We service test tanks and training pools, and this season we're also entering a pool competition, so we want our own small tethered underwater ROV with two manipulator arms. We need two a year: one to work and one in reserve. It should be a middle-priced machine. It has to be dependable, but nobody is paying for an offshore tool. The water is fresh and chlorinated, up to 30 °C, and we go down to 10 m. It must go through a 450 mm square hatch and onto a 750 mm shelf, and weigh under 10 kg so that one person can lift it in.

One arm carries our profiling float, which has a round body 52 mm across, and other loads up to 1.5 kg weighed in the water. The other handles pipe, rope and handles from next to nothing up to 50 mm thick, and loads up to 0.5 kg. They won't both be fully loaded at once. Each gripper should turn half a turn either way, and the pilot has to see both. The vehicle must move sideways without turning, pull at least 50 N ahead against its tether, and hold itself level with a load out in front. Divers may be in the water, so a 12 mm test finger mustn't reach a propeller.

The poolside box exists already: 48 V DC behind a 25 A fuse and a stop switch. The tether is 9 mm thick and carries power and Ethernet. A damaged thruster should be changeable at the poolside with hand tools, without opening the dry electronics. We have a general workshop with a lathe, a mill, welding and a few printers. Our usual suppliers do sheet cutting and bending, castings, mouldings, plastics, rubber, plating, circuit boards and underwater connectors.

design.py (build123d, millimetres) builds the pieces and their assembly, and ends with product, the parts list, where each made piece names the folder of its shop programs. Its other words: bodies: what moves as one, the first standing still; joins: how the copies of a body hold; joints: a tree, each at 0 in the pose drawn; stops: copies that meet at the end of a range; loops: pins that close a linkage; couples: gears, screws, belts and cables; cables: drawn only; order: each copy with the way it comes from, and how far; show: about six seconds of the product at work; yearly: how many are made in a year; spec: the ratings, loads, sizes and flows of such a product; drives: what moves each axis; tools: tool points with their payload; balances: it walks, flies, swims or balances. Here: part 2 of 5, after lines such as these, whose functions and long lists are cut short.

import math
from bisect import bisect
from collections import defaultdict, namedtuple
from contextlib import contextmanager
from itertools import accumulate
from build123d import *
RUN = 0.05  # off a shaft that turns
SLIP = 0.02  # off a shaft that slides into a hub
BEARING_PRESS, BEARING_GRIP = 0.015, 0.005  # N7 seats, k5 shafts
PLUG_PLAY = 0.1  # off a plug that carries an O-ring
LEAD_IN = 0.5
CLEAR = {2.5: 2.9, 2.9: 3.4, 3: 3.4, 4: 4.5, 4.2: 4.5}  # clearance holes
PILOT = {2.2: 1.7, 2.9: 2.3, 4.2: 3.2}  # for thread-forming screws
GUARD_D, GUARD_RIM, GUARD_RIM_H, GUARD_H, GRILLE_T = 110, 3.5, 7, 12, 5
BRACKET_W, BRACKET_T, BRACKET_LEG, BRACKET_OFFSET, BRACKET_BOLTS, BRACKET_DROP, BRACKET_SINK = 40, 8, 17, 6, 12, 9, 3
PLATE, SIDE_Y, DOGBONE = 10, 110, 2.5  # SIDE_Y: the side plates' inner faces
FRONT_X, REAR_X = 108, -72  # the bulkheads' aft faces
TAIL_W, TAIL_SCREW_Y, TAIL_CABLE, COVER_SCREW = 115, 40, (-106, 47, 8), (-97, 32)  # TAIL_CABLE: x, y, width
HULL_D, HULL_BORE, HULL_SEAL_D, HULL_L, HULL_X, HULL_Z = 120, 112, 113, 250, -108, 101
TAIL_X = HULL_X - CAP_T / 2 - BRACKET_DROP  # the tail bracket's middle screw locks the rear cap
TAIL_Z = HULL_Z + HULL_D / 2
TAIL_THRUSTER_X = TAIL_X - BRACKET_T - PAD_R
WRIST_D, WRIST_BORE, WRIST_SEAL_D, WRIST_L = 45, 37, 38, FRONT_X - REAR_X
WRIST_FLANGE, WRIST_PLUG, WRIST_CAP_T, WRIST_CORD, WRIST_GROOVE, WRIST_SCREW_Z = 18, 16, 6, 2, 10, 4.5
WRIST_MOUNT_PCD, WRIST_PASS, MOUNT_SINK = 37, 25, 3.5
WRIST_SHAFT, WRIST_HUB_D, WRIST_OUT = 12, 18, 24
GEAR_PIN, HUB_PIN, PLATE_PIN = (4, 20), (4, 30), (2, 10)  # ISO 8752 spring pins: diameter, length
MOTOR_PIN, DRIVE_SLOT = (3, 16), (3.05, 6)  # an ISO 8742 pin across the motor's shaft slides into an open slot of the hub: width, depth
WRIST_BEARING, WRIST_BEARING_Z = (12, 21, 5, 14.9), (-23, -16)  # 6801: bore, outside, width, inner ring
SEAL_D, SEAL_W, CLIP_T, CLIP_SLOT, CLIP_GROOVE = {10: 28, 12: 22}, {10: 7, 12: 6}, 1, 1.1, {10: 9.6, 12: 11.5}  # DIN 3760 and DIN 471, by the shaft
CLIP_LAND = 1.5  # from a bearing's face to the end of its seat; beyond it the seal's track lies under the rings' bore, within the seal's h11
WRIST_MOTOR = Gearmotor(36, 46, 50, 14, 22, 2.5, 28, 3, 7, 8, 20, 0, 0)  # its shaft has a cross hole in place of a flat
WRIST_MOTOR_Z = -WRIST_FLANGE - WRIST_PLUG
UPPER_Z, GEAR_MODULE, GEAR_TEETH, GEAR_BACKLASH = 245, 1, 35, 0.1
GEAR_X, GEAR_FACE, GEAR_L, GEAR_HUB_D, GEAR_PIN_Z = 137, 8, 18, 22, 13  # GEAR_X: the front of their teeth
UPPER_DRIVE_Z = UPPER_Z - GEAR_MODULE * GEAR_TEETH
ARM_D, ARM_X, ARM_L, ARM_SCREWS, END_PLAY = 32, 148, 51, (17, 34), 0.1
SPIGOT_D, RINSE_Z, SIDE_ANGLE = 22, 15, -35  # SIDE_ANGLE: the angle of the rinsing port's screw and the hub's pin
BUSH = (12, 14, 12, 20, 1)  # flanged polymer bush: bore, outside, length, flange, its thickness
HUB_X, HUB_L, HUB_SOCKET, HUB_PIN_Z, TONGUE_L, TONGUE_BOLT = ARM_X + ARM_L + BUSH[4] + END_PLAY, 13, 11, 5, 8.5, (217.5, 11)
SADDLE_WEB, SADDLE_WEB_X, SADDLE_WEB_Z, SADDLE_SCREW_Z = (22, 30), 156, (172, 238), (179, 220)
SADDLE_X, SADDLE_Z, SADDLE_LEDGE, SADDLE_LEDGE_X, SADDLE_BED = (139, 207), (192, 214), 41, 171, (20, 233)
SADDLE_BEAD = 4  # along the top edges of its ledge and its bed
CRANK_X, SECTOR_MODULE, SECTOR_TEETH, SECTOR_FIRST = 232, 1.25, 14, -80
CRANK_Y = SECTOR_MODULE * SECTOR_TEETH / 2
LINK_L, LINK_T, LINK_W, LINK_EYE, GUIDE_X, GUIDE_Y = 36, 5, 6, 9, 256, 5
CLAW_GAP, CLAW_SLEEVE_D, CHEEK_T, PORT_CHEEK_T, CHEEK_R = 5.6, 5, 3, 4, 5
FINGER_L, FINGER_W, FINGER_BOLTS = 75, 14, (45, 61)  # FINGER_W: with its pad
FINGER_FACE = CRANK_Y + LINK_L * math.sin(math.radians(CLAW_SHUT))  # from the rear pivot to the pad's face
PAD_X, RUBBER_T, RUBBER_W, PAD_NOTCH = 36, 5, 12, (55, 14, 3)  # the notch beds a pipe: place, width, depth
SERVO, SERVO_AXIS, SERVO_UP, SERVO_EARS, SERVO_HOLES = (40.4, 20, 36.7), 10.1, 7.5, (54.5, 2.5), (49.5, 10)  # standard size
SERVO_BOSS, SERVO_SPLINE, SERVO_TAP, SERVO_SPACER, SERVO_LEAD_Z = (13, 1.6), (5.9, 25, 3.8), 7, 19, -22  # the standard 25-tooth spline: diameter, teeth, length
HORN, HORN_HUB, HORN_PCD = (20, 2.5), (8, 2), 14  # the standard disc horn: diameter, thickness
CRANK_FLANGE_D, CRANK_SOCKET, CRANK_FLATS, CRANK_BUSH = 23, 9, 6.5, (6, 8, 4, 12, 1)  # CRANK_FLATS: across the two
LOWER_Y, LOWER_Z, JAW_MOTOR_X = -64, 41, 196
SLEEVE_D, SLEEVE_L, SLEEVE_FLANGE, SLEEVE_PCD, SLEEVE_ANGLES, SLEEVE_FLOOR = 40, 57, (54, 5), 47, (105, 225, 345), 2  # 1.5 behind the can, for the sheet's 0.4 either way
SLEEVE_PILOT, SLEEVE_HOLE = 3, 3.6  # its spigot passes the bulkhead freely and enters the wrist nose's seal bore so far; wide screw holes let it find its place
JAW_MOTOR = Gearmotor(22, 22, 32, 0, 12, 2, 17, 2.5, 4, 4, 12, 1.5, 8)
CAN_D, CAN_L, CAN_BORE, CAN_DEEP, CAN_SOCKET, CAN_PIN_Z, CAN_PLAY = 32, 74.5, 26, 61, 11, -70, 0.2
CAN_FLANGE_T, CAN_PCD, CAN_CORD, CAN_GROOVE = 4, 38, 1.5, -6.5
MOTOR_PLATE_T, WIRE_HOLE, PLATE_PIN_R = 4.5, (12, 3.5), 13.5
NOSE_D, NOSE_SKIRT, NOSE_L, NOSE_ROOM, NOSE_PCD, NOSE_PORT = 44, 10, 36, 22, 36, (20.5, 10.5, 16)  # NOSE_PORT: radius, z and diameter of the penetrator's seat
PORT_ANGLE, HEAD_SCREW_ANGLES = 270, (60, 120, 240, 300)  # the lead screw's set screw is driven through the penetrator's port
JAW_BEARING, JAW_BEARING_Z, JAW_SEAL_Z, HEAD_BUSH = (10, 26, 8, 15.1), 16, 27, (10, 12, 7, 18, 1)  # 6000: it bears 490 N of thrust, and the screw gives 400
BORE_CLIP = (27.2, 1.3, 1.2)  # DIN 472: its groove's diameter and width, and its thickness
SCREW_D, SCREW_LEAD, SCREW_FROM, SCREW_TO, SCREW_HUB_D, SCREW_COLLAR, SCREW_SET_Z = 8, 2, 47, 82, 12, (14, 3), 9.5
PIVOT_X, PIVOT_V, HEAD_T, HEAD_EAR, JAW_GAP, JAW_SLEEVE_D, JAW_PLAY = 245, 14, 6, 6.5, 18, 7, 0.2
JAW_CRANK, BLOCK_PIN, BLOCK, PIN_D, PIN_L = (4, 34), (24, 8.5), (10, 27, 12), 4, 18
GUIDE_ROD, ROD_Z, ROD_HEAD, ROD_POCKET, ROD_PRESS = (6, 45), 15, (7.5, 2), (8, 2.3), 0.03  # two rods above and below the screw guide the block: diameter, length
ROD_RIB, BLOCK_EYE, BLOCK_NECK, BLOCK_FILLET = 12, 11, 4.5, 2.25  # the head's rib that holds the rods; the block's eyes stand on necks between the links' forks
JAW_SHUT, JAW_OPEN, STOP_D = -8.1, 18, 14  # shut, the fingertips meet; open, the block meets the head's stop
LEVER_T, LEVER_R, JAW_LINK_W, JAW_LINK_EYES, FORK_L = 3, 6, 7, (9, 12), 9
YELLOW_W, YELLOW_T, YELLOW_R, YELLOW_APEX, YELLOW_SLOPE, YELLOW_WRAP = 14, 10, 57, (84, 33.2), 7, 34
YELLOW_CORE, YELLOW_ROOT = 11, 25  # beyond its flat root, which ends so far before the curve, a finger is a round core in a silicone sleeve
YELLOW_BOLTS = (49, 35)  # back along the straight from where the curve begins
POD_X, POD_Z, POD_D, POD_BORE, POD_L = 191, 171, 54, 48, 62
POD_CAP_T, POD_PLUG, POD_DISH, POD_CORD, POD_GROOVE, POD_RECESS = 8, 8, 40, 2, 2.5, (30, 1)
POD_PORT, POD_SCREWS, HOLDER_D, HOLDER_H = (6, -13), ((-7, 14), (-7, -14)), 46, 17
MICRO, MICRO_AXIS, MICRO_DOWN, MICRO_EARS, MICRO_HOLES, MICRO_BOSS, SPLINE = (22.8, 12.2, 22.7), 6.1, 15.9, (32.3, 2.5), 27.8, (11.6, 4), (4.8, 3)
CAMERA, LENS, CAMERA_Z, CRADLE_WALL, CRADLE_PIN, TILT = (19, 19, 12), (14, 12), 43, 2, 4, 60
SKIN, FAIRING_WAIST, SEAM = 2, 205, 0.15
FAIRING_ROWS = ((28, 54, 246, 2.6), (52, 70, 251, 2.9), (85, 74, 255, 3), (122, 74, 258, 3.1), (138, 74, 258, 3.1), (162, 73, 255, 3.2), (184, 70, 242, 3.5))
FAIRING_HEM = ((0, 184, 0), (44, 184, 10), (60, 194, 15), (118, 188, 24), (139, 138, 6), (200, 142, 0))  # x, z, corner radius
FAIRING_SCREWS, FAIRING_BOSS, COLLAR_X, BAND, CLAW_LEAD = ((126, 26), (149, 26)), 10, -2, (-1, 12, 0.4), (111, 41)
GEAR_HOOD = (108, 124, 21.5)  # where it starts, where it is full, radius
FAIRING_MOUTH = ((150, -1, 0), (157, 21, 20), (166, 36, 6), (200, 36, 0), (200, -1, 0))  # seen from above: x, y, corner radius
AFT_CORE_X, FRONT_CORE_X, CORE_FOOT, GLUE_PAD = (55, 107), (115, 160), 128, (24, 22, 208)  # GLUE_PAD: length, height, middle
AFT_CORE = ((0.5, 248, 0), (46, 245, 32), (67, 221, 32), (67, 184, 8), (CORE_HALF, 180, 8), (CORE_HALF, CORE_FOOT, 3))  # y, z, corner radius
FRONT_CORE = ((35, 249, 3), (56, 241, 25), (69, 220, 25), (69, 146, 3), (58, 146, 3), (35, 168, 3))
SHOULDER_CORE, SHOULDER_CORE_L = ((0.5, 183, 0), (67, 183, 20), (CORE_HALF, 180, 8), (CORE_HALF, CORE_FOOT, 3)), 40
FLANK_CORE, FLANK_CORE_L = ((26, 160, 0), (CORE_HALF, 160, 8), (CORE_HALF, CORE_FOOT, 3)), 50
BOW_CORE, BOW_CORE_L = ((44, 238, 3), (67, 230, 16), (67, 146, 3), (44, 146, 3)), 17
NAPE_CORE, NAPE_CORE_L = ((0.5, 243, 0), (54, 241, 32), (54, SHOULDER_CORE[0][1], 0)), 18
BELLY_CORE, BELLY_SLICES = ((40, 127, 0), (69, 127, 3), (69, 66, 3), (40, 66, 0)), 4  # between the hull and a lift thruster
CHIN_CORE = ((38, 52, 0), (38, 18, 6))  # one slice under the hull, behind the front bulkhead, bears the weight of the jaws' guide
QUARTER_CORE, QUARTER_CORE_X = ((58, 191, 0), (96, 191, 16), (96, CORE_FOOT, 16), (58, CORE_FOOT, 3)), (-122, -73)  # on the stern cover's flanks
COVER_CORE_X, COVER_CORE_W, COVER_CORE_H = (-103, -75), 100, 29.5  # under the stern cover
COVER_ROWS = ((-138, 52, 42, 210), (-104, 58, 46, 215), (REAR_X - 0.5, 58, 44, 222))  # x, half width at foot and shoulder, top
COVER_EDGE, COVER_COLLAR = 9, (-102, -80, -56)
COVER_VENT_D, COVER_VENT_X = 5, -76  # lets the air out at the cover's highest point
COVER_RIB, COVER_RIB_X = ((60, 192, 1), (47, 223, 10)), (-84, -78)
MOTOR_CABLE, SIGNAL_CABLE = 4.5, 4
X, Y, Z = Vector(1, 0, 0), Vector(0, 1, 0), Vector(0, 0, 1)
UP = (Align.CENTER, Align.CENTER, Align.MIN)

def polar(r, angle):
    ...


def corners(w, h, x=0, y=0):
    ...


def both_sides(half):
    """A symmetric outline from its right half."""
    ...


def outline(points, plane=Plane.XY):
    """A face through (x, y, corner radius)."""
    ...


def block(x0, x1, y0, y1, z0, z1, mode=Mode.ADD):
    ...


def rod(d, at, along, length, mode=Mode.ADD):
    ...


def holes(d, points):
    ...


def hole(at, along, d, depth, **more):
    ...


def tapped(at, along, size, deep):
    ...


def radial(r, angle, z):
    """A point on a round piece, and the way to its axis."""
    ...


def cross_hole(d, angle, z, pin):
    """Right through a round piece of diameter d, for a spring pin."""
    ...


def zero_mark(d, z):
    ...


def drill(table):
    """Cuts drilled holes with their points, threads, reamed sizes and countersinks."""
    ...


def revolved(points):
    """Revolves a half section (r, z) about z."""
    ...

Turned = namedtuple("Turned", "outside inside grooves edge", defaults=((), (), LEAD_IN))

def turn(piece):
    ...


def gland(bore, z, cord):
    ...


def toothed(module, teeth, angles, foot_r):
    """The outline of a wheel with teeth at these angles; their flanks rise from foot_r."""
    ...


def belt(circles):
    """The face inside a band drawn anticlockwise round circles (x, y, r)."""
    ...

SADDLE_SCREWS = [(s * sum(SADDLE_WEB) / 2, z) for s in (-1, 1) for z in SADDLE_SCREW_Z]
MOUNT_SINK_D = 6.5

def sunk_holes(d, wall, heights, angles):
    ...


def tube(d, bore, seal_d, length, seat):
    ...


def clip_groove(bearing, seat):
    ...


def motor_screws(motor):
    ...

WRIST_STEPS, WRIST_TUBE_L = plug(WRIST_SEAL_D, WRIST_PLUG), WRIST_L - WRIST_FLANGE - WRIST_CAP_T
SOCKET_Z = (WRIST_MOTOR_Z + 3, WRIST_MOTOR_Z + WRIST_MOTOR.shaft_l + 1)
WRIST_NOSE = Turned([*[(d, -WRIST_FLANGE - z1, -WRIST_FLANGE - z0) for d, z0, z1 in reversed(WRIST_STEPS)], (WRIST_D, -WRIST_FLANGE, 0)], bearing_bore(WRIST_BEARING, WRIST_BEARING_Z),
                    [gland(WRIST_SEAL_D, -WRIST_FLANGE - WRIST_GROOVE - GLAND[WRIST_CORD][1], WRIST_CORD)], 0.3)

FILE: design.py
WRIST_NOSE_HOLES = [*[hole((x, y, z), way * Z, CLEAR[3], 1 - WRIST_MOTOR_Z / 2) for x, y in motor_screws(WRIST_MOTOR) for z, way in ((0, -1), (WRIST_MOTOR_Z, 1))],
                    *[tapped((*polar(WRIST_MOUNT_PCD / 2, a), 0), -Z, 3, 9) for a in range(0, 360, 90)],
                    *[tapped(*radial(WRIST_STEPS[0][0] / 2, a, -WRIST_FLANGE - WRIST_SCREW_Z), 3, 6.4) for a in (0, 180)]]
WRIST_TUBE = tube(WRIST_D, WRIST_BORE, WRIST_SEAL_D, WRIST_TUBE_L, WRIST_PLUG + 1)
WRIST_TUBE_HOLES = sunk_holes(WRIST_D, (WRIST_D - WRIST_BORE) / 2, (WRIST_SCREW_Z, WRIST_TUBE_L - WRIST_SCREW_Z), (0, 180))
WRIST_CAP = Turned([(WRIST_D, -WRIST_CAP_T, 0), *WRIST_STEPS], [(0, -WRIST_CAP_T, 2), (20, 2, WRIST_PLUG)], [gland(WRIST_SEAL_D, WRIST_GROOVE, WRIST_CORD)])
WRIST_CAP_HOLES = [tapped((0, 0, -WRIST_CAP_T), Z, 10, WRIST_CAP_T + 5), *[tapped(*radial(WRIST_STEPS[0][0] / 2, a, WRIST_SCREW_Z), 3, 6.4) for a in (0, 180)]]


def output_shaft(end, pin, pin_z):
    """A wrist drive's shaft and its pin's hole: a hub for the motor's shaft, the bearings' seat, and a thinner end with the seal's track, over which the rings pass freely."""
    seat, track = WRIST_BEARING_Z[0], WRIST_BEARING_Z[1] + WRIST_BEARING[2] + CLIP_LAND
    outside = [(WRIST_HUB_D, SOCKET_Z[0], seat - 0.6), (WRIST_SHAFT + 2.4, seat - 0.6, seat), (WRIST_SHAFT + BEARING_GRIP, seat, track), (WRIST_SHAFT - RUN, track + LEAD_IN, end)]
    shaft = Turned(outside, [(WRIST_MOTOR.shaft + SLIP, *SOCKET_Z), (0, SOCKET_Z[1], end)], [clip_groove(WRIST_BEARING, WRIST_BEARING_Z[1])])
    return shaft, [cross_hole(WRIST_SHAFT, 90, pin_z, pin)]


WRIST_OUTPUT, WRIST_OUTPUT_HOLES = output_shaft(WRIST_OUT, HUB_PIN, JAW_MOTOR_X + CAN_PIN_Z - FRONT_X)
GEAR_SHAFT, GEAR_SHAFT_HOLES = output_shaft(ARM_X + 1 - FRONT_X, GEAR_PIN, GEAR_X - GEAR_PIN_Z - FRONT_X)


def lathe_piece(piece, table=()):
    with BuildPart() as part:
        turn(piece)
        drill(table)
    return part.part


def make_wrist_nose():
    return lathe_piece(WRIST_NOSE, WRIST_NOSE_HOLES)


def make_wrist_tube():
    return lathe_piece(WRIST_TUBE, WRIST_TUBE_HOLES)


def make_wrist_cap():
    return lathe_piece(WRIST_CAP, WRIST_CAP_HOLES)


def slotted_shaft(piece, table):
    width, deep = DRIVE_SLOT
    with BuildPart() as shaft:
        turn(piece)
        block(-width / 2, width / 2, -WRIST_HUB_D, WRIST_HUB_D, SOCKET_Z[0], SOCKET_Z[0] + deep, Mode.SUBTRACT)
        drill(table)
    return shaft.part


def make_wrist_shaft():
    return slotted_shaft(WRIST_OUTPUT, WRIST_OUTPUT_HOLES)


def make_gear_shaft():
    """Runs on through its gear into a bush in the saddle, which takes four fifths of the teeth's force."""
    return slotted_shaft(GEAR_SHAFT, GEAR_SHAFT_HOLES)


# ================================================================ Upper arm
GEAR_BLANK = Turned([(GEAR_MODULE * (GEAR_TEETH + 2), 0, GEAR_FACE), (GEAR_HUB_D, GEAR_FACE, GEAR_L)], [(WRIST_SHAFT, 0, GEAR_L)], edge=0.3)
GEAR_HOLES = [cross_hole(GEAR_HUB_D, 90, GEAR_PIN_Z, GEAR_PIN)]
SPIGOT_X, ARM_SHAFT_X = GEAR_X + BUSH[4], GEAR_X - GEAR_L
ARM_HOUSING = Turned([(SPIGOT_D - SLIP, SPIGOT_X - ARM_X, 0), (ARM_D, 0, ARM_L)], [(BUSH[1], SPIGOT_X - ARM_X, ARM_L)])
ARM_HOUSING_HOLES = [*[tapped(*radial(ARM_D / 2, angle, z), 4, 11) for angle, z in ((90, ARM_SCREWS[0]), (90, ARM_SCREWS[1]), (SIDE_ANGLE, RINSE_Z))], zero_mark(ARM_D, ARM_L - 2.5)]
ARM_SHAFT = Turned([(WRIST_SHAFT - RUN, 0, round(HUB_X + HUB_SOCKET - ARM_SHAFT_X - 0.6, 1))])
ARM_SHAFT_HOLES = [cross_hole(WRIST_SHAFT, 90, GEAR_L - GEAR_PIN_Z, GEAR_PIN), cross_hole(WRIST_SHAFT, SIDE_ANGLE, HUB_X + HUB_PIN_Z - ARM_SHAFT_X, HUB_PIN)]
CLAW_HUB = Turned([(ARM_D, 0, HUB_L + TONGUE_L)], [(WRIST_SHAFT, 0, HUB_SOCKET), (0, HUB_SOCKET, HUB_L + TONGUE_L)])
CLAW_HUB_HOLES = [cross_hole(ARM_D, SIDE_ANGLE, HUB_PIN_Z, HUB_PIN), zero_mark(ARM_D, 2.5), *[hole((CLAW_GAP / 2, s * TONGUE_BOLT[1], TONGUE_BOLT[0] - HUB_X), -X, 3.2, CLAW_GAP + 1) for s in (-1, 1)]]
SADDLE_HOLES = [hole((SADDLE_X[0], 0, UPPER_DRIVE_Z), X, BUSH[1] - 0.5, BUSH[2] + 1, ream=BUSH[1]),
                hole((SADDLE_X[0], 0, UPPER_Z), X, SPIGOT_D - 0.5, ARM_X - SADDLE_X[0] + 2, ream=SPIGOT_D)]  # reamed in one jig, they set the gears' distance


def make_wrist_gear():
    with BuildPart() as gear:
        turn(GEAR_BLANK)
        with BuildSketch():
            Circle(GEAR_MODULE * GEAR_TEETH)
            add(toothed(GEAR_MODULE, GEAR_TEETH, [k * 360 / GEAR_TEETH for k in range(GEAR_TEETH)], GEAR_MODULE * (GEAR_TEETH / 2 - 1)), mode=Mode.SUBTRACT)
        extrude(amount=GEAR_FACE, mode=Mode.SUBTRACT)
        drill(GEAR_HOLES)
    return gear.part


def make_arm_housing():
    return lathe_piece(ARM_HOUSING, ARM_HOUSING_HOLES)


def make_arm_shaft():
    return lathe_piece(ARM_SHAFT, ARM_SHAFT_HOLES)


def make_claw_hub():
    with BuildPart() as hub:
        turn(CLAW_HUB)
        for s in (-1, 1):  # leaves a tongue for the cheeks
            block(s * CLAW_GAP / 2, s * ARM_D, -ARM_D, ARM_D, HUB_L, HUB_L + TONGUE_L, Mode.SUBTRACT)
        drill(CLAW_HUB_HOLES)
    return hub.part


ARM_SCREW_SEAT, POD_SCREW_Y = UPPER_Z - ARM_D / 2 - 18, POD_L / 2 + POD_CAP_T / 2


def make_saddle():
    """Stands on the front bulkhead, straddles the gears, locates both their shafts in its wall, and carries the upper arm above the camera pod."""
    back = FRONT_X + PLATE
    with BuildPart() as saddle:
        for y in (-SADDLE_WEB[0], SADDLE_WEB[1]):
            web = [(back, SADDLE_WEB_Z[0], 0), (SADDLE_X[0], SADDLE_WEB_Z[0], 6), (SADDLE_WEB_X, SADDLE_Z[0], 0), (SADDLE_WEB_X, SADDLE_WEB_Z[1], 2), (back, SADDLE_WEB_Z[1], 0)]
            extrude(outline(web, Plane.XZ.offset(-y)), SADDLE_WEB[1] - SADDLE_WEB[0], -Y)
        ledge = [(SADDLE_WEB[1], SADDLE_X[0], 0), (SADDLE_WEB[1], SADDLE_LEDGE_X - 10, 6), (SADDLE_LEDGE, SADDLE_LEDGE_X, 6), (SADDLE_LEDGE, SADDLE_X[1], 7)]
        extrude(outline([(x, y, r) for y, x, r in both_sides(ledge)], Plane.XY.offset(SADDLE_Z[0])), SADDLE_Z[1] - SADDLE_Z[0], Z)
        bed = both_sides([(SADDLE_BED[0], SADDLE_Z[1], 0), (SADDLE_BED[0], SADDLE_BED[1], 3)])
        extrude(outline(bed, Plane.YZ.offset(ARM_X)), ARM_L, X)
        for y, z, start, end in ((SADDLE_LEDGE, SADDLE_Z[1], SADDLE_LEDGE_X + 3, SADDLE_X[1] - 7), (*SADDLE_BED, SADDLE_WEB_X + 2, ARM_X + ARM_L)):
            for s in (-1, 1):
                rod(SADDLE_BEAD, (start, s * (y - 0.5), z - SADDLE_BEAD), X, end - start)
        block(SADDLE_X[0], ARM_X, -SADDLE_WEB[0], SADDLE_WEB[0], SADDLE_Z[1], SADDLE_WEB_Z[1])
        rod(ARM_D, (SADDLE_X[0], 0, UPPER_Z), X, ARM_X - SADDLE_X[0])
        rod(ARM_D, (ARM_X, 0, UPPER_Z), X, ARM_L, Mode.SUBTRACT)
        rod(POD_D, (POD_X, -SADDLE_LEDGE, POD_Z), Y, 2 * SADDLE_LEDGE, Mode.SUBTRACT)
        for along in ARM_SCREWS:
            rod(CLEAR[4], (ARM_X + along, 0, UPPER_Z), -Z, UPPER_Z - POD_Z, Mode.SUBTRACT)
            rod(8, (ARM_X + along, 0, ARM_SCREW_SEAT), -Z, UPPER_Z - POD_Z, Mode.SUBTRACT)
        for s in (-1, 1):
            rod(CLEAR[4], (POD_X, s * POD_SCREW_Y, POD_Z), Z, SADDLE_Z[1] - POD_Z, Mode.SUBTRACT)
            for x, y in FAIRING_SCREWS:
                rod(PILOT[2.9], (x, s * y, SADDLE_WEB_Z[1]), -Z, 12, Mode.SUBTRACT)
        for y, z in SADDLE_SCREWS:
            rod(PILOT[2.9], (back, y, z), X, 17, Mode.SUBTRACT)
        drill(SADDLE_HOLES)
    return saddle.part


# ================================================================ Claw: drawn flat, x forward from the cranks' pivots, y across the gap
GUIDE = (GUIDE_X - CRANK_X, GUIDE_Y - CRANK_Y)  # from a crank's pivot to its guide link's
CHEEK_BOLTS = [(TONGUE_BOLT[0] - CRANK_X, -TONGUE_BOLT[1]), (TONGUE_BOLT[0] - CRANK_X, TONGUE_BOLT[1]), (0, -CRANK_Y), (GUIDE[0], -GUIDE_Y), (GUIDE[0], GUIDE_Y)]
SERVO_EAR_HOLES = corners(*SERVO_HOLES, SERVO_AXIS - SERVO[0] / 2)
SERVO_SCREWS = [(y, CRANK_Y + x) for x, y in SERVO_EAR_HOLES]
CHEEK_HOLES = [hole((0, CRANK_Y, CHEEK_T), -Z, CRANK_BUSH[1] - 0.2, CHEEK_T + 1, ream=CRANK_BUSH[1])]
PORT_CHEEK_HOLES = [tapped((x, y, PORT_CHEEK_T), -Z, 3, PORT_CHEEK_T + 1) for x, y in CHEEK_BOLTS + SERVO_SCREWS]
GUIDE_LINK_HOLES = [hole((x, 0, LINK_T), -Z, CLAW_SLEEVE_D - 0.2, LINK_T + 1, ream=CLAW_SLEEVE_D) for x in (0, LINK_L)]
PAD_BED, FINGER_BACK = RUBBER_T - FINGER_FACE, FINGER_W - FINGER_FACE
FINGER_HOLES = [(0, 0), GUIDE, *[(x, (PAD_BED + FINGER_BACK) / 2) for x in FINGER_BOLTS]]
CLAW_SLEEVE = Turned([(CLAW_SLEEVE_D - RUN, 0, CLAW_GAP)], [(3.1, 0, CLAW_GAP)], edge=0.15)
SPLINE_TOP = SERVO_UP + SERVO_BOSS[1] + SERVO_SPLINE[2]  # these heights are from the servo's ears
HORN_TOP, CRANK_Z = SPLINE_TOP + 1, SERVO_SPACER + PORT_CHEEK_T + (CLAW_GAP - LINK_T) / 2
FLANGE_TOP, CRANK_SHAFT_END = SERVO_SPACER - 0.6, SERVO_SPACER + PORT_CHEEK_T + CLAW_GAP + CRANK_BUSH[2] + 0.2
HORN_SCREWS = [polar(HORN_PCD / 2, a) for a in range(0, 360, 90)]
CRANK_SHAFT = Turned([(CRANK_FLANGE_D, SPLINE_TOP, FLANGE_TOP), (CRANK_SOCKET - 0.2, FLANGE_TOP, CRANK_Z + LINK_T), (CRANK_BUSH[0] - RUN, CRANK_Z + LINK_T, CRANK_SHAFT_END)],
                     [(HORN[0] + RUN, SPLINE_TOP, HORN_TOP), (3.2, HORN_TOP, CRANK_SHAFT_END)], edge=0.3)
CRANK_SHAFT_HOLES = [tapped((x, y, HORN_TOP), Z, 3, FLANGE_TOP - HORN_TOP + 1) for x, y in HORN_SCREWS]


def cheek_face():
    back, half = HUB_X + HUB_L + 0.3 - CRANK_X, ARM_D / 2
    return outline([(back, -half, 2), (6, -half, 12), (GUIDE[0] + CHEEK_R, -GUIDE_Y - 3.5, CHEEK_R), (GUIDE[0] + CHEEK_R, GUIDE_Y + 3.5, CHEEK_R), (6, half, 12), (back, half, 2)])


def make_cheek():
    with BuildPart() as cheek:
        with BuildSketch():
            add(cheek_face())
            holes(3.2, CHEEK_BOLTS)
        extrude(amount=CHEEK_T)
        drill(CHEEK_HOLES)
    return cheek.part


def make_servo_cheek():
    with BuildPart() as cheek:
        with BuildSketch():
            add(cheek_face())
            with Locations((0, CRANK_Y + SERVO_AXIS - SERVO[0] / 2)):
                RectangleRounded(SERVO[1] - 1, SERVO_HOLES[0] + 9, 4)
            holes(CRANK_SOCKET + 1, [(0, CRANK_Y)])
        extrude(amount=PORT_CHEEK_T)
        drill(PORT_CHEEK_HOLES)
    return cheek.part


def link_face():
    with BuildSketch() as link:
        Rectangle(LINK_L, LINK_W, align=(Align.MIN, Align.CENTER))
        with Locations((0, 0), (LINK_L, 0)):
            Circle(LINK_EYE / 2)
        fillet(link.vertices().filter_by(lambda v: abs(abs(v.Y) - LINK_W / 2) < 1e-6), 3)
    return link.sketch


def crank(first, count, driven):
    """A link whose hub is a toothed sector. The driven one sits on the two flats of the crank shaft."""
    base_r = CRANK_Y * math.cos(math.radians(20))
    with BuildPart() as part:
        with BuildSketch() as face:
            add(toothed(SECTOR_MODULE, SECTOR_TEETH, [first - k * 360 / SECTOR_TEETH for k in reversed(range(count))], base_r))
            add(link_face())
            fillet(face.vertices().filter_by(lambda v: abs(abs(v.Y) - LINK_W / 2) < 1e-6 and 0 < v.X < CRANK_Y), 3)
            holes(CLAW_SLEEVE_D, [(LINK_L, 0)] if driven else [(0, 0), (LINK_L, 0)])
            if driven:
                with BuildSketch(mode=Mode.SUBTRACT) as socket:
                    Circle(CRANK_SOCKET / 2)
                    Rectangle(CRANK_SOCKET, CRANK_FLATS, mode=Mode.INTERSECT)
                    fillet(socket.vertices().filter_by(lambda v: abs(v.Y) > 1), 0.8)
        extrude(amount=LINK_T)
    return part.part


def make_drive_crank():
    return crank(SECTOR_FIRST, 5, True)


def make_idler_crank():
    return crank(SECTOR_FIRST + 180 / SECTOR_TEETH, 5, False)


def make_crank_shaft():
    """Its flange is screwed on the servo's horn, its flats drive the crank, and its end runs in the outer cheek's bush."""
    with BuildPart() as shaft:
        turn(CRANK_SHAFT)
        for s in (-1, 1):
            block(-CRANK_SOCKET, CRANK_SOCKET, s * (CRANK_FLATS - RUN) / 2, s * CRANK_SOCKET, CRANK_Z, CRANK_SHAFT_END, Mode.SUBTRACT)
        drill(CRANK_SHAFT_HOLES)
    return shaft.part


def make_guide_link():
    with BuildPart() as link:
        extrude(link_face(), LINK_T)
        drill(GUIDE_LINK_HOLES)
    return link.part


def make_finger_plate():
    inner = 1 - FINGER_FACE
    with BuildPart() as plate:
        with BuildSketch():
            add(outline([(-CHEEK_R - 0.5, 6, CHEEK_R), (-CHEEK_R - 0.5, -5, 4.5), (13, -7, 8), (GUIDE[0] + 1, inner, 8), (PAD_X - 0.5, inner, 1), (PAD_X - 0.5, PAD_BED, 0.5),
                         (FINGER_L, PAD_BED, 2), (FINGER_L, FINGER_BACK, 6), (GUIDE[0], 2, 30)]))
            holes(3.2, FINGER_HOLES)
        extrude(amount=CHEEK_T)
    return plate.part


def make_pad_spacer():
    """Spaces a finger's two plates, and carries the pad."""
    with BuildPart() as spacer:
        with BuildSketch():
            add(outline([(PAD_X, PAD_BED, 0), (FINGER_L - 1, PAD_BED, 0), (FINGER_L - 1, FINGER_BACK - 0.5, 6), (PAD_X, FINGER_BACK - 0.5, 1)]))
            holes(CLEAR[3], FINGER_HOLES[2:])
        extrude(amount=CLAW_GAP)
    return spacer.part


def make_finger_pad():
    """Rubber, as wide as the finger; its V takes a pipe on two lines."""
    at, width, deep = PAD_NOTCH
    notch = [(at - width / 2, -FINGER_FACE, 1), (at, deep - FINGER_FACE, 3), (at + width / 2, -FINGER_FACE, 1)]
    with BuildPart() as pad:
        extrude(outline([(PAD_X, -FINGER_FACE, 1), *notch, (FINGER_L - 1, -FINGER_FACE, 4), (FINGER_L - 1, PAD_BED, 0), (PAD_X, PAD_BED, 0)]), RUBBER_W, Z)
    return pad.part


def make_claw_sleeve():
    return lathe_piece(CLAW_SLEEVE)


# ================================================================ Lower arm: z forward, x to starboard, y down
ARM_SLEEVE = Turned([(SEAL_D[WRIST_SHAFT] - RUN, -PLATE - SLEEVE_PILOT, 0), (SLEEVE_FLANGE[0], 0, SLEEVE_FLANGE[1]), (SLEEVE_D, SLEEVE_FLANGE[1], SLEEVE_L)],
                    [(WRIST_SHAFT + 2, -PLATE - SLEEVE_PILOT, SLEEVE_FLOOR), (CAN_D, SLEEVE_FLOOR, SLEEVE_L)])
SLEEVE_SCREWS = [polar(SLEEVE_PCD / 2, a + 180) for a in SLEEVE_ANGLES]
ARM_SLEEVE_HOLES = [*[hole((x, y, 0), Z, SLEEVE_HOLE, SLEEVE_FLANGE[1] + 0.5) for x, y in SLEEVE_SCREWS], zero_mark(SLEEVE_D, SLEEVE_L - 2.5),
                    hole(*radial(SLEEVE_D / 2, 90, JAW_MOTOR_X + CAN_PIN_Z - FRONT_X - PLATE), HUB_PIN[0] + 1, SLEEVE_D + 1)]  # the can's pin is driven in and out through the last
CAN_FLANGE_Z, CAN_SCREWS = -NOSE_SKIRT - CAN_FLANGE_T, [polar(CAN_PCD / 2, a) for a in range(45, 360, 90)]
JAW_CAN = Turned([(CAN_D - CAN_PLAY, -CAN_L, CAN_FLANGE_Z), (NOSE_D, CAN_FLANGE_Z, -NOSE_SKIRT), (CAN_D - PLUG_PLAY, -NOSE_SKIRT, 0)],
                 [(WRIST_SHAFT, -CAN_L, CAN_SOCKET - CAN_L), (0, CAN_SOCKET - CAN_L, -CAN_DEEP), (CAN_BORE, -CAN_DEEP, 0)], [gland(CAN_D, CAN_GROOVE, CAN_CORD)])
JAW_CAN_HOLES = [cross_hole(CAN_D, 90, CAN_PIN_Z, HUB_PIN), zero_mark(NOSE_D, CAN_FLANGE_Z + CAN_FLANGE_T / 2), *[hole((x, y, -NOSE_SKIRT), -Z, 3.2, CAN_FLANGE_T + 1) for x, y in CAN_SCREWS]]

MOTOR_PLATE = Turned([(CAN_D - RUN, 0, MOTOR_PLATE_T)], [(JAW_MOTOR.boss + 0.1, 0, MOTOR_PLATE_T)], edge=0.3)
JAW_MOTOR_SCREWS = motor_screws(JAW_MOTOR)
MOTOR_PLATE_HOLES = [hole((x, y, MOTOR_PLATE_T), -Z, d, MOTOR_PLATE_T + 1) for x, y, d in (*[(x, y, CLEAR[2.5]) for x, y in JAW_MOTOR_SCREWS], (0, -WIRE_HOLE[0], WIRE_HOLE[1]), (0, PLATE_PIN_R, PLATE_PIN[0] + 0.2))]
PLATE_SEAT, JAW_CLIP_Z = MOTOR_PLATE_T + END_PLAY, JAW_BEARING_Z + JAW_BEARING[2]
JAW_NOSE = Turned([(NOSE_D, -NOSE_SKIRT, NOSE_L)], [(CAN_D, -NOSE_SKIRT, PLATE_SEAT), (NOSE_ROOM, PLATE_SEAT, JAW_BEARING_Z), (JAW_BEARING[1] - BEARING_PRESS, JAW_BEARING_Z, JAW_SEAL_Z),
                                                    (SEAL_D[JAW_BEARING[0]], JAW_SEAL_Z, NOSE_L)])
HEAD_SCREWS = [polar(NOSE_PCD / 2, a) for a in HEAD_SCREW_ANGLES]
JAW_NOSE_HOLES = [*[tapped((x, y, NOSE_L), -Z, 3, 7.5) for x, y in HEAD_SCREWS], *[tapped((x, y, -NOSE_SKIRT), Z, 3, 7.5) for x, y in CAN_SCREWS],
                  tapped(*radial(NOSE_PORT[0], PORT_ANGLE, NOSE_PORT[1]), 8, 13), hole((0, PLATE_PIN_R, PLATE_SEAT), Z, PLATE_PIN[0], PLATE_PIN[1] - MOTOR_PLATE_T + 1)]
COLLAR_Z = JAW_BEARING_Z - SCREW_COLLAR[1]
LEAD_SCREW = Turned([(SCREW_HUB_D, MOTOR_PLATE_T + 0.5, COLLAR_Z), (SCREW_COLLAR[0], COLLAR_Z, JAW_BEARING_Z), (JAW_BEARING[0] + BEARING_GRIP, JAW_BEARING_Z, JAW_CLIP_Z + CLIP_LAND),
                     (JAW_BEARING[0] - RUN, JAW_CLIP_Z + CLIP_LAND + LEAD_IN, SCREW_FROM - 4), (SCREW_D, SCREW_FROM - 4, SCREW_TO)],
                    [(JAW_MOTOR.shaft + SLIP, MOTOR_PLATE_T + 0.5, JAW_MOTOR.shaft_l + 1), (0, JAW_MOTOR.shaft_l + 1, SCREW_TO)], [clip_groove(JAW_BEARING, JAW_BEARING_Z)])
LEAD_SCREW_HOLES = [tapped(*radial(SCREW_HUB_D / 2, PORT_ANGLE, SCREW_SET_Z), 3, 5)]
HEAD_X = JAW_MOTOR_X + NOSE_L


def make_arm_sleeve():
    return lathe_piece(ARM_SLEEVE, ARM_SLEEVE_HOLES)


def make_jaw_can():
    return lathe_piece(JAW_CAN, JAW_CAN_HOLES)


def make_motor_plate():
    return lathe_piece(MOTOR_PLATE, MOTOR_PLATE_HOLES)


def make_jaw_nose():
    seat_r, port_z, seat_d = NOSE_PORT
    with BuildPart() as nose:
        turn(JAW_NOSE)
        rod(BORE_CLIP[0], (0, 0, JAW_CLIP_Z), Z, BORE_CLIP[1], Mode.SUBTRACT)
        rod(seat_d, (0, -seat_r, port_z), -Y, NOSE_D / 2, Mode.SUBTRACT)
        rod(WIRE_HOLE[1] + 0.5, (0, -WIRE_HOLE[0], PLATE_SEAT), Z, port_z - PLATE_SEAT, Mode.SUBTRACT)  # the wires' way to the motor
        drill(JAW_NOSE_HOLES)
    return nose.part


def make_lead_screw():
    return lathe_piece(LEAD_SCREW, LEAD_SCREW_HOLES)


# ================================================================ Jaws: drawn flat in u and v
JAW_INNER = JAW_GAP - 2 * JAW_PLAY
JAW_LINK_L = math.dist(JAW_CRANK, BLOCK_PIN)
YELLOW_CENTRE = Vector(YELLOW_APEX[0], YELLOW_APEX[1] - YELLOW_R)
YELLOW_BEND = YELLOW_CENTRE + Vector(polar(YELLOW_R, 90 + YELLOW_SLOPE))
YELLOW_HOLES = [tuple(YELLOW_BEND - Vector(polar(back, YELLOW_SLOPE)))[:2] for back in YELLOW_BOLTS]
LEVER_HOLES = [(0, PIVOT_V), JAW_CRANK, *YELLOW_HOLES]
JAW_SLEEVE = Turned([(JAW_SLEEVE_D - PLUG_PLAY, 0, JAW_GAP)], [(4.2, 0, JAW_GAP)], edge=0.3)
JAW_HEAD_HOLES = [*[hole((0, s * PIVOT_V, JAW_INNER / 2), -Z, JAW_SLEEVE_D - 0.2, JAW_INNER + 1, ream=JAW_SLEEVE_D) for s in (-1, 1)],
                  hole((HEAD_X - PIVOT_X, 0, 0), X, HEAD_BUSH[1] - 0.2, HEAD_BUSH[2] + 1, ream=HEAD_BUSH[1]),
                  *[hole((HEAD_X - PIVOT_X + ROD_POCKET[1], 0, z), X, GUIDE_ROD[0] - 0.2, 26, ream=GUIDE_ROD[0]) for z in (-ROD_Z, ROD_Z)]]  # reamed in one jig with the bush's seat
BLOCK_PIN_HOLES = [hole((0, s * BLOCK_PIN[1], BLOCK[2] / 2), -Z, PIN_D - 0.2, BLOCK[2] + 1, ream=PIN_D) for s in (-1, 1)]
BLOCK_THREAD = hole((BLOCK[0] / 2, 0, 0), -X, SCREW_D - SCREW_LEAD, BLOCK[0] + 8, tap=SCREW_D, tap_depth=BLOCK[0] + 4, pitch=SCREW_LEAD)  # Tr 8 x 2, ISO 2904, 7H


def block_travel(angle):
    """How far the block stands from its place when the jaws have turned by this angle."""
    crank_pin = Vector(0, PIVOT_V) + Vector(JAW_CRANK[0], JAW_CRANK[1] - PIVOT_V).rotate(Axis.Z, angle)
    return crank_pin.X + math.sqrt(JAW_LINK_L ** 2 - (crank_pin.Y - BLOCK_PIN[1]) ** 2) - BLOCK_PIN[0]


STOP_U = BLOCK_PIN[0] - BLOCK[0] / 2 + block_travel(JAW_OPEN)
ROD_U = HEAD_X - PIVOT_X + ROD_POCKET[1] - ROD_HEAD[1]
ROD_SEAT = math.floor(STOP_U - ROD_U - LEAD_IN)
ROD = Turned([(ROD_HEAD[0], 0, ROD_HEAD[1]), (GUIDE_ROD[0] + ROD_PRESS, ROD_HEAD[1], ROD_SEAT), (GUIDE_ROD[0] - RUN, ROD_SEAT + LEAD_IN, GUIDE_ROD[1])], edge=0.4)


def make_jaw_head():
    """One beam joins both pivots, since the links pull them together with 250 N. A rib across it holds the guide rods, and stops the block when the jaws are open."""
    back = HEAD_X - PIVOT_X
    with BuildPart() as head:
        rod(NOSE_D, (back, 0, 0), X, HEAD_T)
        rod(SEAL_D[JAW_BEARING[0]] - 0.3, (back, 0, 0), -X, HEAD_BUSH[4])  # pilot in the nose
        rod(HEAD_BUSH[3] + 1, (back, 0, 0), -X, HEAD_BUSH[4], Mode.SUBTRACT)
        with BuildSketch():
            add(belt([(back + 4, 2.5 - PIVOT_V, 4), (0, -PIVOT_V, HEAD_EAR), (0, PIVOT_V, HEAD_EAR), (back + 4, PIVOT_V - 2.5, 4)]))
        extrude(amount=JAW_INNER / 2, both=True)
        with BuildSketch(Plane.YZ.offset(back)):
            SlotCenterToCenter(2 * ROD_Z, ROD_RIB, rotation=90)
            Circle(STOP_D / 2)
        extrude(amount=STOP_U - back)
        for v, z in HEAD_SCREWS:
            rod(CLEAR[3], (back, v, z), X, HEAD_T, Mode.SUBTRACT)
        for z in (-ROD_Z, ROD_Z):
            rod(ROD_POCKET[0], (back + ROD_POCKET[1], 0, z), -X, HEAD_T, Mode.SUBTRACT)
        rod(SCREW_D + 1, (back, 0, 0), X, STOP_U - back, Mode.SUBTRACT)
        drill(JAW_HEAD_HOLES)
    return head.part


def make_guide_rod():
    """Its head is shut in between the jaw head and the nose. The pair takes the jaws' side load off the screw: 55 MPa under the thrusters' 29 N, yield at 105 N."""
    return lathe_piece(ROD)


def block_face():
    """The block as seen along the screw, with its eyes to the left and right."""
    with BuildSketch() as face:
        RectangleRounded(BLOCK[2], BLOCK[1], 1)
        Rectangle(2 * ROD_Z, BLOCK_NECK)
        with Locations((-ROD_Z, 0), (ROD_Z, 0)):
            Circle(BLOCK_EYE / 2)
        fillet(face.vertices().filter_by(lambda v: abs(abs(v.Y) - BLOCK_NECK / 2) < 1e-6), BLOCK_FILLET)
        holes(GUIDE_ROD[0], [(-ROD_Z, 0), (ROD_Z, 0)])
    return face.sketch


def make_travelling_block():
    with BuildPart() as nut:
        extrude(Plane(x_dir=Z, z_dir=X, origin=(0, 0, 0)) * block_face(), BLOCK[0] / 2, both=True)
        drill([BLOCK_THREAD, *BLOCK_PIN_HOLES])
    return nut.part


def make_jaw_link():
    with BuildPart() as link:
        with BuildSketch() as face:
            Rectangle(JAW_LINK_L, JAW_LINK_W, align=(Align.MIN, Align.CENTER))
            for x, d in zip((0, JAW_LINK_L), JAW_LINK_EYES):
                with Locations((x, 0)):
                    Circle(d / 2)
            fillet(face.vertices().filter_by(lambda v: abs(abs(v.Y) - JAW_LINK_W / 2) < 1e-6), 4)
            holes(PIN_D + 0.1, [(0, 0)])
            holes(JAW_SLEEVE_D, [(JAW_LINK_L, 0)])
        extrude(amount=JAW_INNER / 2, both=True)
        Box(2 * FORK_L, 2 * FORK_L, BLOCK[2] + 2 * JAW_PLAY, mode=Mode.SUBTRACT)  # the fork
    return link.part


def make_jaw_lever():
    with BuildPart() as lever:
        with BuildSketch():
            add(belt([(0, PIVOT_V, LEVER_R), (*YELLOW_HOLES[1], LEVER_R), (*JAW_CRANK, LEVER_R)]))
            holes(4.2, LEVER_HOLES)
        extrude(amount=LEVER_T)
    return lever.part


def finger_bar(d, bore=0):
    """A round bar or tube along a finger, from its root to its tip; its middle is z = 0."""
    root = YELLOW_BEND - Vector(polar(YELLOW_ROOT, YELLOW_SLOPE))
    with BuildPart() as bar:
        with BuildLine() as spine:
            Line(root, YELLOW_BEND)
            CenterArc(YELLOW_CENTRE, YELLOW_R, 90 + YELLOW_SLOPE, -YELLOW_SLOPE - YELLOW_WRAP)
        with BuildSketch(Plane(root, x_dir=Z, z_dir=YELLOW_BEND - root)):
            Circle(d / 2)
            if bore:
                Circle(bore / 2, mode=Mode.SUBTRACT)
        sweep(path=spine.wire())
    return bar.part


def make_jaw_finger():
    """Its root and its round tip keep the sleeve in place."""
    tip = YELLOW_CENTRE + Vector(polar(YELLOW_R, 90 - YELLOW_WRAP))
    with BuildPart() as finger:
        rod(YELLOW_W, (*YELLOW_HOLES[0], 0), Vector(polar(1, YELLOW_SLOPE)), YELLOW_BOLTS[0] - YELLOW_ROOT)
        for at, angle in ((YELLOW_HOLES[0], 180 + YELLOW_SLOPE), (tip, -YELLOW_WRAP)):
            with Locations(Plane(at, z_dir=Vector(polar(1, angle)))):
                Sphere(YELLOW_W / 2, 0, 90, align=UP)
        for s in (-1, 1):
            block(0, YELLOW_BEND.X, 0, YELLOW_R, s * YELLOW_T / 2, s * YELLOW_W, Mode.SUBTRACT)
        add(finger_bar(YELLOW_CORE))
        for u, v in YELLOW_HOLES:
            rod(CLEAR[4], (u, v, -YELLOW_T / 2), Z, YELLOW_T, Mode.SUBTRACT)
    return finger.part


def make_jaw_sleeve():
    return lathe_piece(JAW_SLEEVE)


# ================================================================ Camera pod: z from the port cap toward starboard, y up
POD_TUBE = Turned([(POD_D, 0, POD_L)], [(POD_BORE, 0, POD_L)])
POD_CAP = Turned([(POD_D, -POD_CAP_T, 0), (POD_BORE - PLUG_PLAY, 0, POD_PLUG)], [(0, -POD_CAP_T, 0), (POD_DISH, 0, POD_PLUG)], [gland(POD_BORE, POD_GROOVE, POD_CORD)], 0.8)
CAMERA_CAP = POD_CAP._replace(inside=[(POD_RECESS[0], -POD_CAP_T, POD_RECESS[1] - POD_CAP_T), (0, POD_RECESS[1] - POD_CAP_T, 0), POD_CAP.inside[-1]])
POD_HANGER = tapped(*radial(POD_D / 2, 90, -POD_CAP_T / 2), 4, 10.5)
POD_CAP_HOLES = [POD_HANGER, hole((0, 0, 0), -Z, CRADLE_PIN + 0.3, 4.5)]
SERVO_CAP_HOLES = [POD_HANGER, tapped((*POD_PORT, -POD_CAP_T), Z, 8, POD_CAP_T + 2.5), *[tapped((x, y, 0), -Z, 3, 4.8) for x, y in POD_SCREWS]]
MICRO_MID = MICRO_AXIS - MICRO[0] / 2
MICRO_SCREWS = [(MICRO_MID + s * MICRO_HOLES / 2, 0) for s in (-1, 1)]
SPLINE_Z = HOLDER_H + MICRO[2] - MICRO_DOWN + MICRO_BOSS[1]


def make_camera_tube():
    return lathe_piece(POD_TUBE)


def make_camera_cap():
    return lathe_piece(CAMERA_CAP, POD_CAP_HOLES)


def make_servo_cap():
    return lathe_piece(POD_CAP, SERVO_CAP_HOLES)


def make_servo_holder():
    with BuildPart() as holder:
        turn(Turned([(POD_DISH - 0.4, 0, POD_PLUG + 0.3), (HOLDER_D, POD_PLUG + 0.3, HOLDER_H)]))
        with BuildSketch():
            with Locations((MICRO_MID, 0)):
                Rectangle(MICRO[0] + 0.5, MICRO[1] + 0.5)
            with Locations((POD_PORT[0] - 1, POD_PORT[1] + 3)):
                RectangleRounded(10, 14, 3)  # for the leads
            with Locations(*POD_SCREWS):
                Circle(CLEAR[3] / 2)
        extrude(amount=HOLDER_H, mode=Mode.SUBTRACT)
        for x, y in POD_SCREWS:
            rod(MOUNT_SINK_D, (x, y, HOLDER_H), -Z, 1, Mode.SUBTRACT)
        for x, y in MICRO_SCREWS:
            rod(PILOT[2.2], (x, y, HOLDER_H), -Z, 8, Mode.SUBTRACT)
    return holder.part


CRADLE_HOLES = [hole((0, 0, SPLINE_Z + 0.4), Z, round(SPLINE[0] - 0.1, 1), SPLINE[1])]  # the spline cuts its own teeth


def make_camera_cradle():
    """One end sits on the servo's spline, the other turns in the starboard cap."""
    half = CAMERA[0] / 2 + 0.15
    with BuildPart() as cradle:
        block(-CAMERA[2] / 2 - CRADLE_WALL, CAMERA[2] / 2, -half - CRADLE_WALL, half + CRADLE_WALL, CAMERA_Z - half - CRADLE_WALL, CAMERA_Z + half + CRADLE_WALL)
        rod(10, (0, 0, SPLINE_Z + 0.4), Z, POD_L - SPLINE_Z - 0.8)
        rod(CRADLE_PIN, (0, 0, CAMERA_Z), Z, POD_L - CAMERA_Z + 3.5)
        block(-CAMERA[2] / 2, CAMERA[2], -half, half, CAMERA_Z - half, CAMERA_Z + half, Mode.SUBTRACT)
        rod(8, (0, 0, CAMERA_Z), -X, CAMERA[2], Mode.SUBTRACT)  # for the lead
        drill(CRADLE_HOLES)
    return cradle.part


# ================================================================ Covers and floats
def arch(x, half, top, full):
    """The fairing's section at x: upright sides, and a shoulder that is an ellipse at full = 2 and squarer above."""
    fine = [Vector(x, half * math.copysign(abs(math.cos(t)) ** (2 / full), math.cos(t)), FAIRING_WAIST + (top - FAIRING_WAIST) * abs(math.sin(t)) ** (2 / full)) for t in (k * math.pi / 400 for k in range(401))]
    run = [0, *accumulate((b - a).length for a, b in zip(fine, fine[1:]))]
    crown = [fine[min(bisect(run, run[-1] * k / 12 - 1e-6), 400)] for k in range(13)]
    feet = [Vector(x, s * half, CORE_FOOT - 20) for s in (1, -1)]
    step = run[-1] / 12
    return Wire([Edge.make_spline(crown, [Z * step, Z * -step], parameters=list(range(13)), scale=False), Edge.make_line(crown[-1], feet[1]), Edge.make_line(feet[1], feet[0]), Edge.make_line(feet[0], crown[0])])


def fairing_row(x):
    """Half width, top and fullness at x, on a curve through the rows that never overshoots them."""
    rates = [[(v - u) / (b[0] - a[0]) for u, v in zip(a[1:], b[1:])] for a, b in zip(FAIRING_ROWS, FAIRING_ROWS[1:])]
    slopes = [rates[0], *([2 * p * q / (p + q) if p * q > 0 else 0 for p, q in zip(a, b)] for a, b in zip(rates, rates[1:])), rates[-1]]
    k = min(bisect([row[0] for row in FAIRING_ROWS], x), len(rates)) - 1
    h = FAIRING_ROWS[k + 1][0] - FAIRING_ROWS[k][0]
    t = (x - FAIRING_ROWS[k][0]) / h
    return [(1 + 2 * t) * (1 - t) ** 2 * a + t * (1 - t) ** 2 * h * p + t * t * (3 - 2 * t) * b + t * t * (t - 1) * h * q for a, b, p, q in zip(FAIRING_ROWS[k][1:], FAIRING_ROWS[k + 1][1:], slopes[k], slopes[k + 1])]


def fairing_body(wall=0):
    """The fairing's outside, or the room a wall's thickness inside it; both ends are rounded off."""
    aft, fore, count, radii = FAIRING_ROWS[0][0] + wall, FAIRING_ROWS[-1][0] - wall, 22, (12 - wall, 7 - wall)
    sections = []
    for k in range(count + 1):
        x = aft + (fore - aft) * (1 - math.cos(math.pi * k / count)) / 2
        half, top, full = fairing_row(x)
        inset = 1.1 * wall + sum(r - math.sqrt(r * r - max(0.92 * r - gap, 0) ** 2) for r, gap in zip(radii, (x - aft, fore - x)))
        sections.append(arch(x, half - inset, top - inset, full))
    return Solid.make_loft(sections)


def gear_hood(wall=0):
    """The bulge over the upper arm's gear."""
    start, full, r = GEAR_HOOD
    with BuildPart() as hood:
        revolved([(0, start + wall), (8 - wall, start + wall), (r - wall, full + wall / 3), (r - wall, ARM_X - 1 - wall), (0, ARM_X - 1 - wall)])
    return Plane((0, 0, UPPER_Z), x_dir=-Z, z_dir=X) * hood.part


FAIRING_SEAT = SADDLE_WEB_Z[1] + 4


def fairing(side):
    """Half of the canopy over the bow's foam. A steel tie holds its collar on the wrist drive; two screws hold it on the saddle."""
    wide, aft, fore = 100, FAIRING_ROWS[0][0], FAIRING_ROWS[-1][0]
    with BuildPart() as room:
        add(fairing_body(SKIN))
        add(gear_hood(SKIN))
        for x, y in FAIRING_SCREWS:
            rod(FAIRING_BOSS, (x, y, SADDLE_WEB_Z[1]), Z, wide, Mode.SUBTRACT)
        for ends, core in ((AFT_CORE_X, AFT_CORE), (FRONT_CORE_X, FRONT_CORE)):  # pads on which the foam is glued
            length, height, middle = GLUE_PAD
            block((sum(ends) - length) / 2, (sum(ends) + length) / 2, core[3][0], wide, middle - height / 2, middle + height / 2, Mode.SUBTRACT)
    with BuildPart() as half:
        add(fairing_body())
        add(gear_hood())
        extrude(outline([*FAIRING_HEM, (FAIRING_HEM[-1][0], 300, 0), (FAIRING_HEM[0][0], 300, 0)], Plane.XZ.offset(-SEAM)), wide, Y, mode=Mode.INTERSECT)
        add(room.part, mode=Mode.SUBTRACT)
        with BuildPart(Plane((COLLAR_X, 0, UPPER_DRIVE_Z), z_dir=X)):
            Cylinder(WRIST_D / 2 + SKIN, aft + SKIN / 2 - COLLAR_X, align=UP)
        block(COLLAR_X, aft + SKIN, -wide, SEAM, 0, 300, Mode.SUBTRACT)
        rod(WRIST_D, (COLLAR_X, 0, UPPER_DRIVE_Z), X, 2 * aft, Mode.SUBTRACT)
        chin = [(-1, 0, 0), (SADDLE_LEDGE + 2, 0, 0), (SADDLE_LEDGE + 2, SADDLE_Z[1] + 1, 2), (-1, SADDLE_Z[1] + 1, 0)]
        extrude(outline(chin, Plane.YZ.offset(SADDLE_LEDGE_X - 10)), wide, X, mode=Mode.SUBTRACT)
        extrude(outline(FAIRING_MOUTH, Plane.XY.offset(SADDLE_Z[1])), wide, Z, mode=Mode.SUBTRACT)
        rod(ARM_D + 2, (ARM_X - 4, 0, UPPER_Z), X, wide, Mode.SUBTRACT)
        for x, y in FAIRING_SCREWS:
            rod(CLEAR[2.9], (x, y, SADDLE_WEB_Z[1]), Z, wide, Mode.SUBTRACT)
            rod(6.4, (x, y, FAIRING_SEAT), Z, wide, Mode.SUBTRACT)
        if side > 0:
            with BuildSketch(Plane.XY.offset(SADDLE_WEB_Z[1])):  # the claw's cable slips out at the seam
                with Locations((CLAW_LEAD[0], 0)):
                    SlotCenterToCenter(2 * CLAW_LEAD[1], SIGNAL_CABLE + 1, rotation=90)
            extrude(amount=wide, mode=Mode.SUBTRACT)
        else:
            mirror(about=Plane.XZ, mode=Mode.REPLACE)
    return half.part


def make_port_fairing():
    return fairing(1)


def make_starboard_fairing():
    return fairing(-1)


def make_aft_float():
    with BuildPart() as core:
        with BuildSketch():
            add(outline([*AFT_CORE, (AFT_CORE[0][0], CORE_FOOT, 0)]))
            holes(HULL_D + 2, [(0, HULL_Z)])
            holes(WRIST_D + 1, [(0, UPPER_DRIVE_Z)])
        extrude(amount=AFT_CORE_X[1] - AFT_CORE_X[0])
    return core.part


def make_shoulder_float():
    with BuildPart() as core:
        with BuildSketch():
            add(outline([*SHOULDER_CORE, (SHOULDER_CORE[0][0], CORE_FOOT, 0)]))
            holes(HULL_D + 2, [(0, HULL_Z)])
        extrude(amount=SHOULDER_CORE_L)
    return core.part


def make_flank_float():
    with BuildPart() as core:
        with BuildSketch():
            add(outline([*FLANK_CORE, (FLANK_CORE[0][0], CORE_FOOT, 0)]))
            holes(HULL_D + 2, [(0, HULL_Z)])
        extrude(amount=FLANK_CORE_L)
    return core.part


def make_nape_float():
    with BuildPart() as core:
        with BuildSketch():
            add(outline([*NAPE_CORE, SHOULDER_CORE[0]]))
            holes(WRIST_D + 1, [(0, UPPER_DRIVE_Z)])
        extrude(amount=NAPE_CORE_L)
    return core.part


BELLY_SLICE = (FRONT_X - REAR_X - PLATE - 2) / BELLY_SLICES


def make_belly_float():
    with BuildPart() as core:
        with BuildSketch():
            add(outline(BELLY_CORE))
            holes(HULL_D + 0.1, [(0, HULL_Z)])
        extrude(amount=BELLY_SLICE)
    return core.part


def make_chin_float():
    with BuildPart() as core:
        with BuildSketch():
            add(outline(both_sides(CHIN_CORE)))
            holes(HULL_D + 0.1, [(0, HULL_Z)])
        extrude(amount=BELLY_SLICE)
    return core.part


def make_front_float():
    with BuildPart() as core:
        extrude(outline(FRONT_CORE), FRONT_CORE_X[1] - FRONT_CORE_X[0], Z)
    return core.part


def make_bow_float():
    with BuildPart() as core:
        extrude(outline(BOW_CORE), BOW_CORE_L, Z)
    return core.part


def make_quarter_float():
    with BuildPart() as core:
        extrude(outline(QUARTER_CORE), QUARTER_CORE_X[1] - QUARTER_CORE_X[0], Z)
    return core.part


def make_cover_float():
    """Lies on the tail plate; the wells of the stern cover's screws stand in its notches, and hold it down."""
    aft, fore = COVER_CORE_X
    with BuildPart() as core:
        with BuildSketch():
            with Locations(((aft + fore) / 2, 0)):
                RectangleRounded(fore - aft, COVER_CORE_W, 3)
            with Locations(*[(aft - 2, s * COVER_SCREW[1]) for s in (-1, 1)]):
                SlotOverall(2 * (COVER_SCREW[0] - aft + 2) + FAIRING_BOSS + 1, FAIRING_BOSS + 1, mode=Mode.SUBTRACT)
        extrude(amount=COVER_CORE_H)
    return core.part


COVER_Z = TAIL_Z + PLATE


def cover_body(wall):
    """The stern cover's outside, or the room inside it: a hump that wraps the tail thruster and rises to a collar."""
    with BuildPart() as hump:
        sections = []
        for k, (x, foot, shoulder, top) in enumerate(COVER_ROWS):
            half = [(foot - wall, COVER_Z - wall, 0), (foot - wall, COVER_Z + 20, COVER_EDGE - wall), (shoulder - wall, top - wall, COVER_EDGE - wall)]
            sections.append(outline(both_sides(half), Plane.YZ.offset(x + wall * (1 - k))).face())
        loft(sections, ruled=True)
        rod(GUARD_D + 4 + 2 * wall, (TAIL_THRUSTER_X, 0, TAIL_Z), Z, 100, Mode.SUBTRACT)
    return hump.part


def make_stern_cover():
    start, full, end = COVER_COLLAR
    collar_r = WRIST_D / 2 + SKIN + 0.3
    axis = Plane((0, 0, UPPER_DRIVE_Z), x_dir=Y, z_dir=X)
    with BuildPart() as collar:
        revolved([(0, start), (5, start), (collar_r, full), (collar_r, end), (0, end)])
        block(-50, 50, -50, 0.3, start, end, Mode.SUBTRACT)
    with BuildPart() as hollow:
        revolved([(0, start + 4), (6, start + 4), (collar_r - SKIN, full + 1), (collar_r - SKIN, end + 1), (0, end + 1)])
    with BuildPart() as cover:
        add(cover_body(0))
        add(axis * collar.part)
        extrude(outline(both_sides(COVER_RIB), Plane.YZ.offset(COVER_RIB_X[0])), COVER_RIB_X[1] - COVER_RIB_X[0], X)
        add(cover_body(SKIN), mode=Mode.SUBTRACT)
        add(axis * hollow.part, mode=Mode.SUBTRACT)
        block(REAR_X - 5, REAR_X, -collar_r + SKIN, collar_r - SKIN, COVER_Z, UPPER_DRIVE_Z, Mode.SUBTRACT)  # drops over the penetrator
        block(TAIL_X - 20, TAIL_X, -BRACKET_W / 2 - 1, BRACKET_W / 2 + 1, COVER_Z, COVER_Z + BRACKET_T + 1, Mode.SUBTRACT)  # and over the bracket
        rod(COVER_VENT_D, (COVER_VENT_X, 0, UPPER_DRIVE_Z), Z, WRIST_D, Mode.SUBTRACT)
        for s in (-1, 1):
            with BuildPart(mode=Mode.PRIVATE) as well:
                rod(FAIRING_BOSS, (COVER_SCREW[0], s * COVER_SCREW[1], COVER_Z), Z, 100)
                rod(FAIRING_BOSS + 3, (COVER_SCREW[0], s * COVER_SCREW[1], COVER_Z + COVER_CORE_H), Z, 100)  # holds the foam down
                add(cover_body(SKIN / 2), mode=Mode.INTERSECT)
                block(TAIL_X, REAR_X, -100, 100, 0, COVER_Z, Mode.SUBTRACT)
            add(well.part)
            rod(CLEAR[3], (COVER_SCREW[0], s * COVER_SCREW[1], COVER_Z), Z, 100, Mode.SUBTRACT)
            rod(6.4, (COVER_SCREW[0], s * COVER_SCREW[1], COVER_Z + 4), Z, 100, Mode.SUBTRACT)
    return cover.part


# ================================================================ Bought parts
CAP_HEADS = {2.5: (4.5, 2), 3: (5.5, 2.5), 4: (7, 3)}  # ISO 4762: head, key
BUTTON_HEADS = {3: (5.7, 1.65, 2), 4: (7.6, 2.2, 2.5)}  # ISO 7380: head, height, key
WASHERS = {3: (7, 3.2, 0.5)}  # ISO 7089: outside, bore, thickness
LOCK_NUTS = {3: (5.5, 2.4, 4), 4: (7, 3.2, 5), 6: (10, 5.2, 7)}  # ISO 10511: across flats, hexagon, height


def hexagon(across, z, height, mode=Mode.ADD):
    with BuildSketch(Plane.XY.offset(z)) as six:
        RegularPolygon(across / 2, 6, major_radius=False)
    extrude(six.sketch, height, mode=mode)
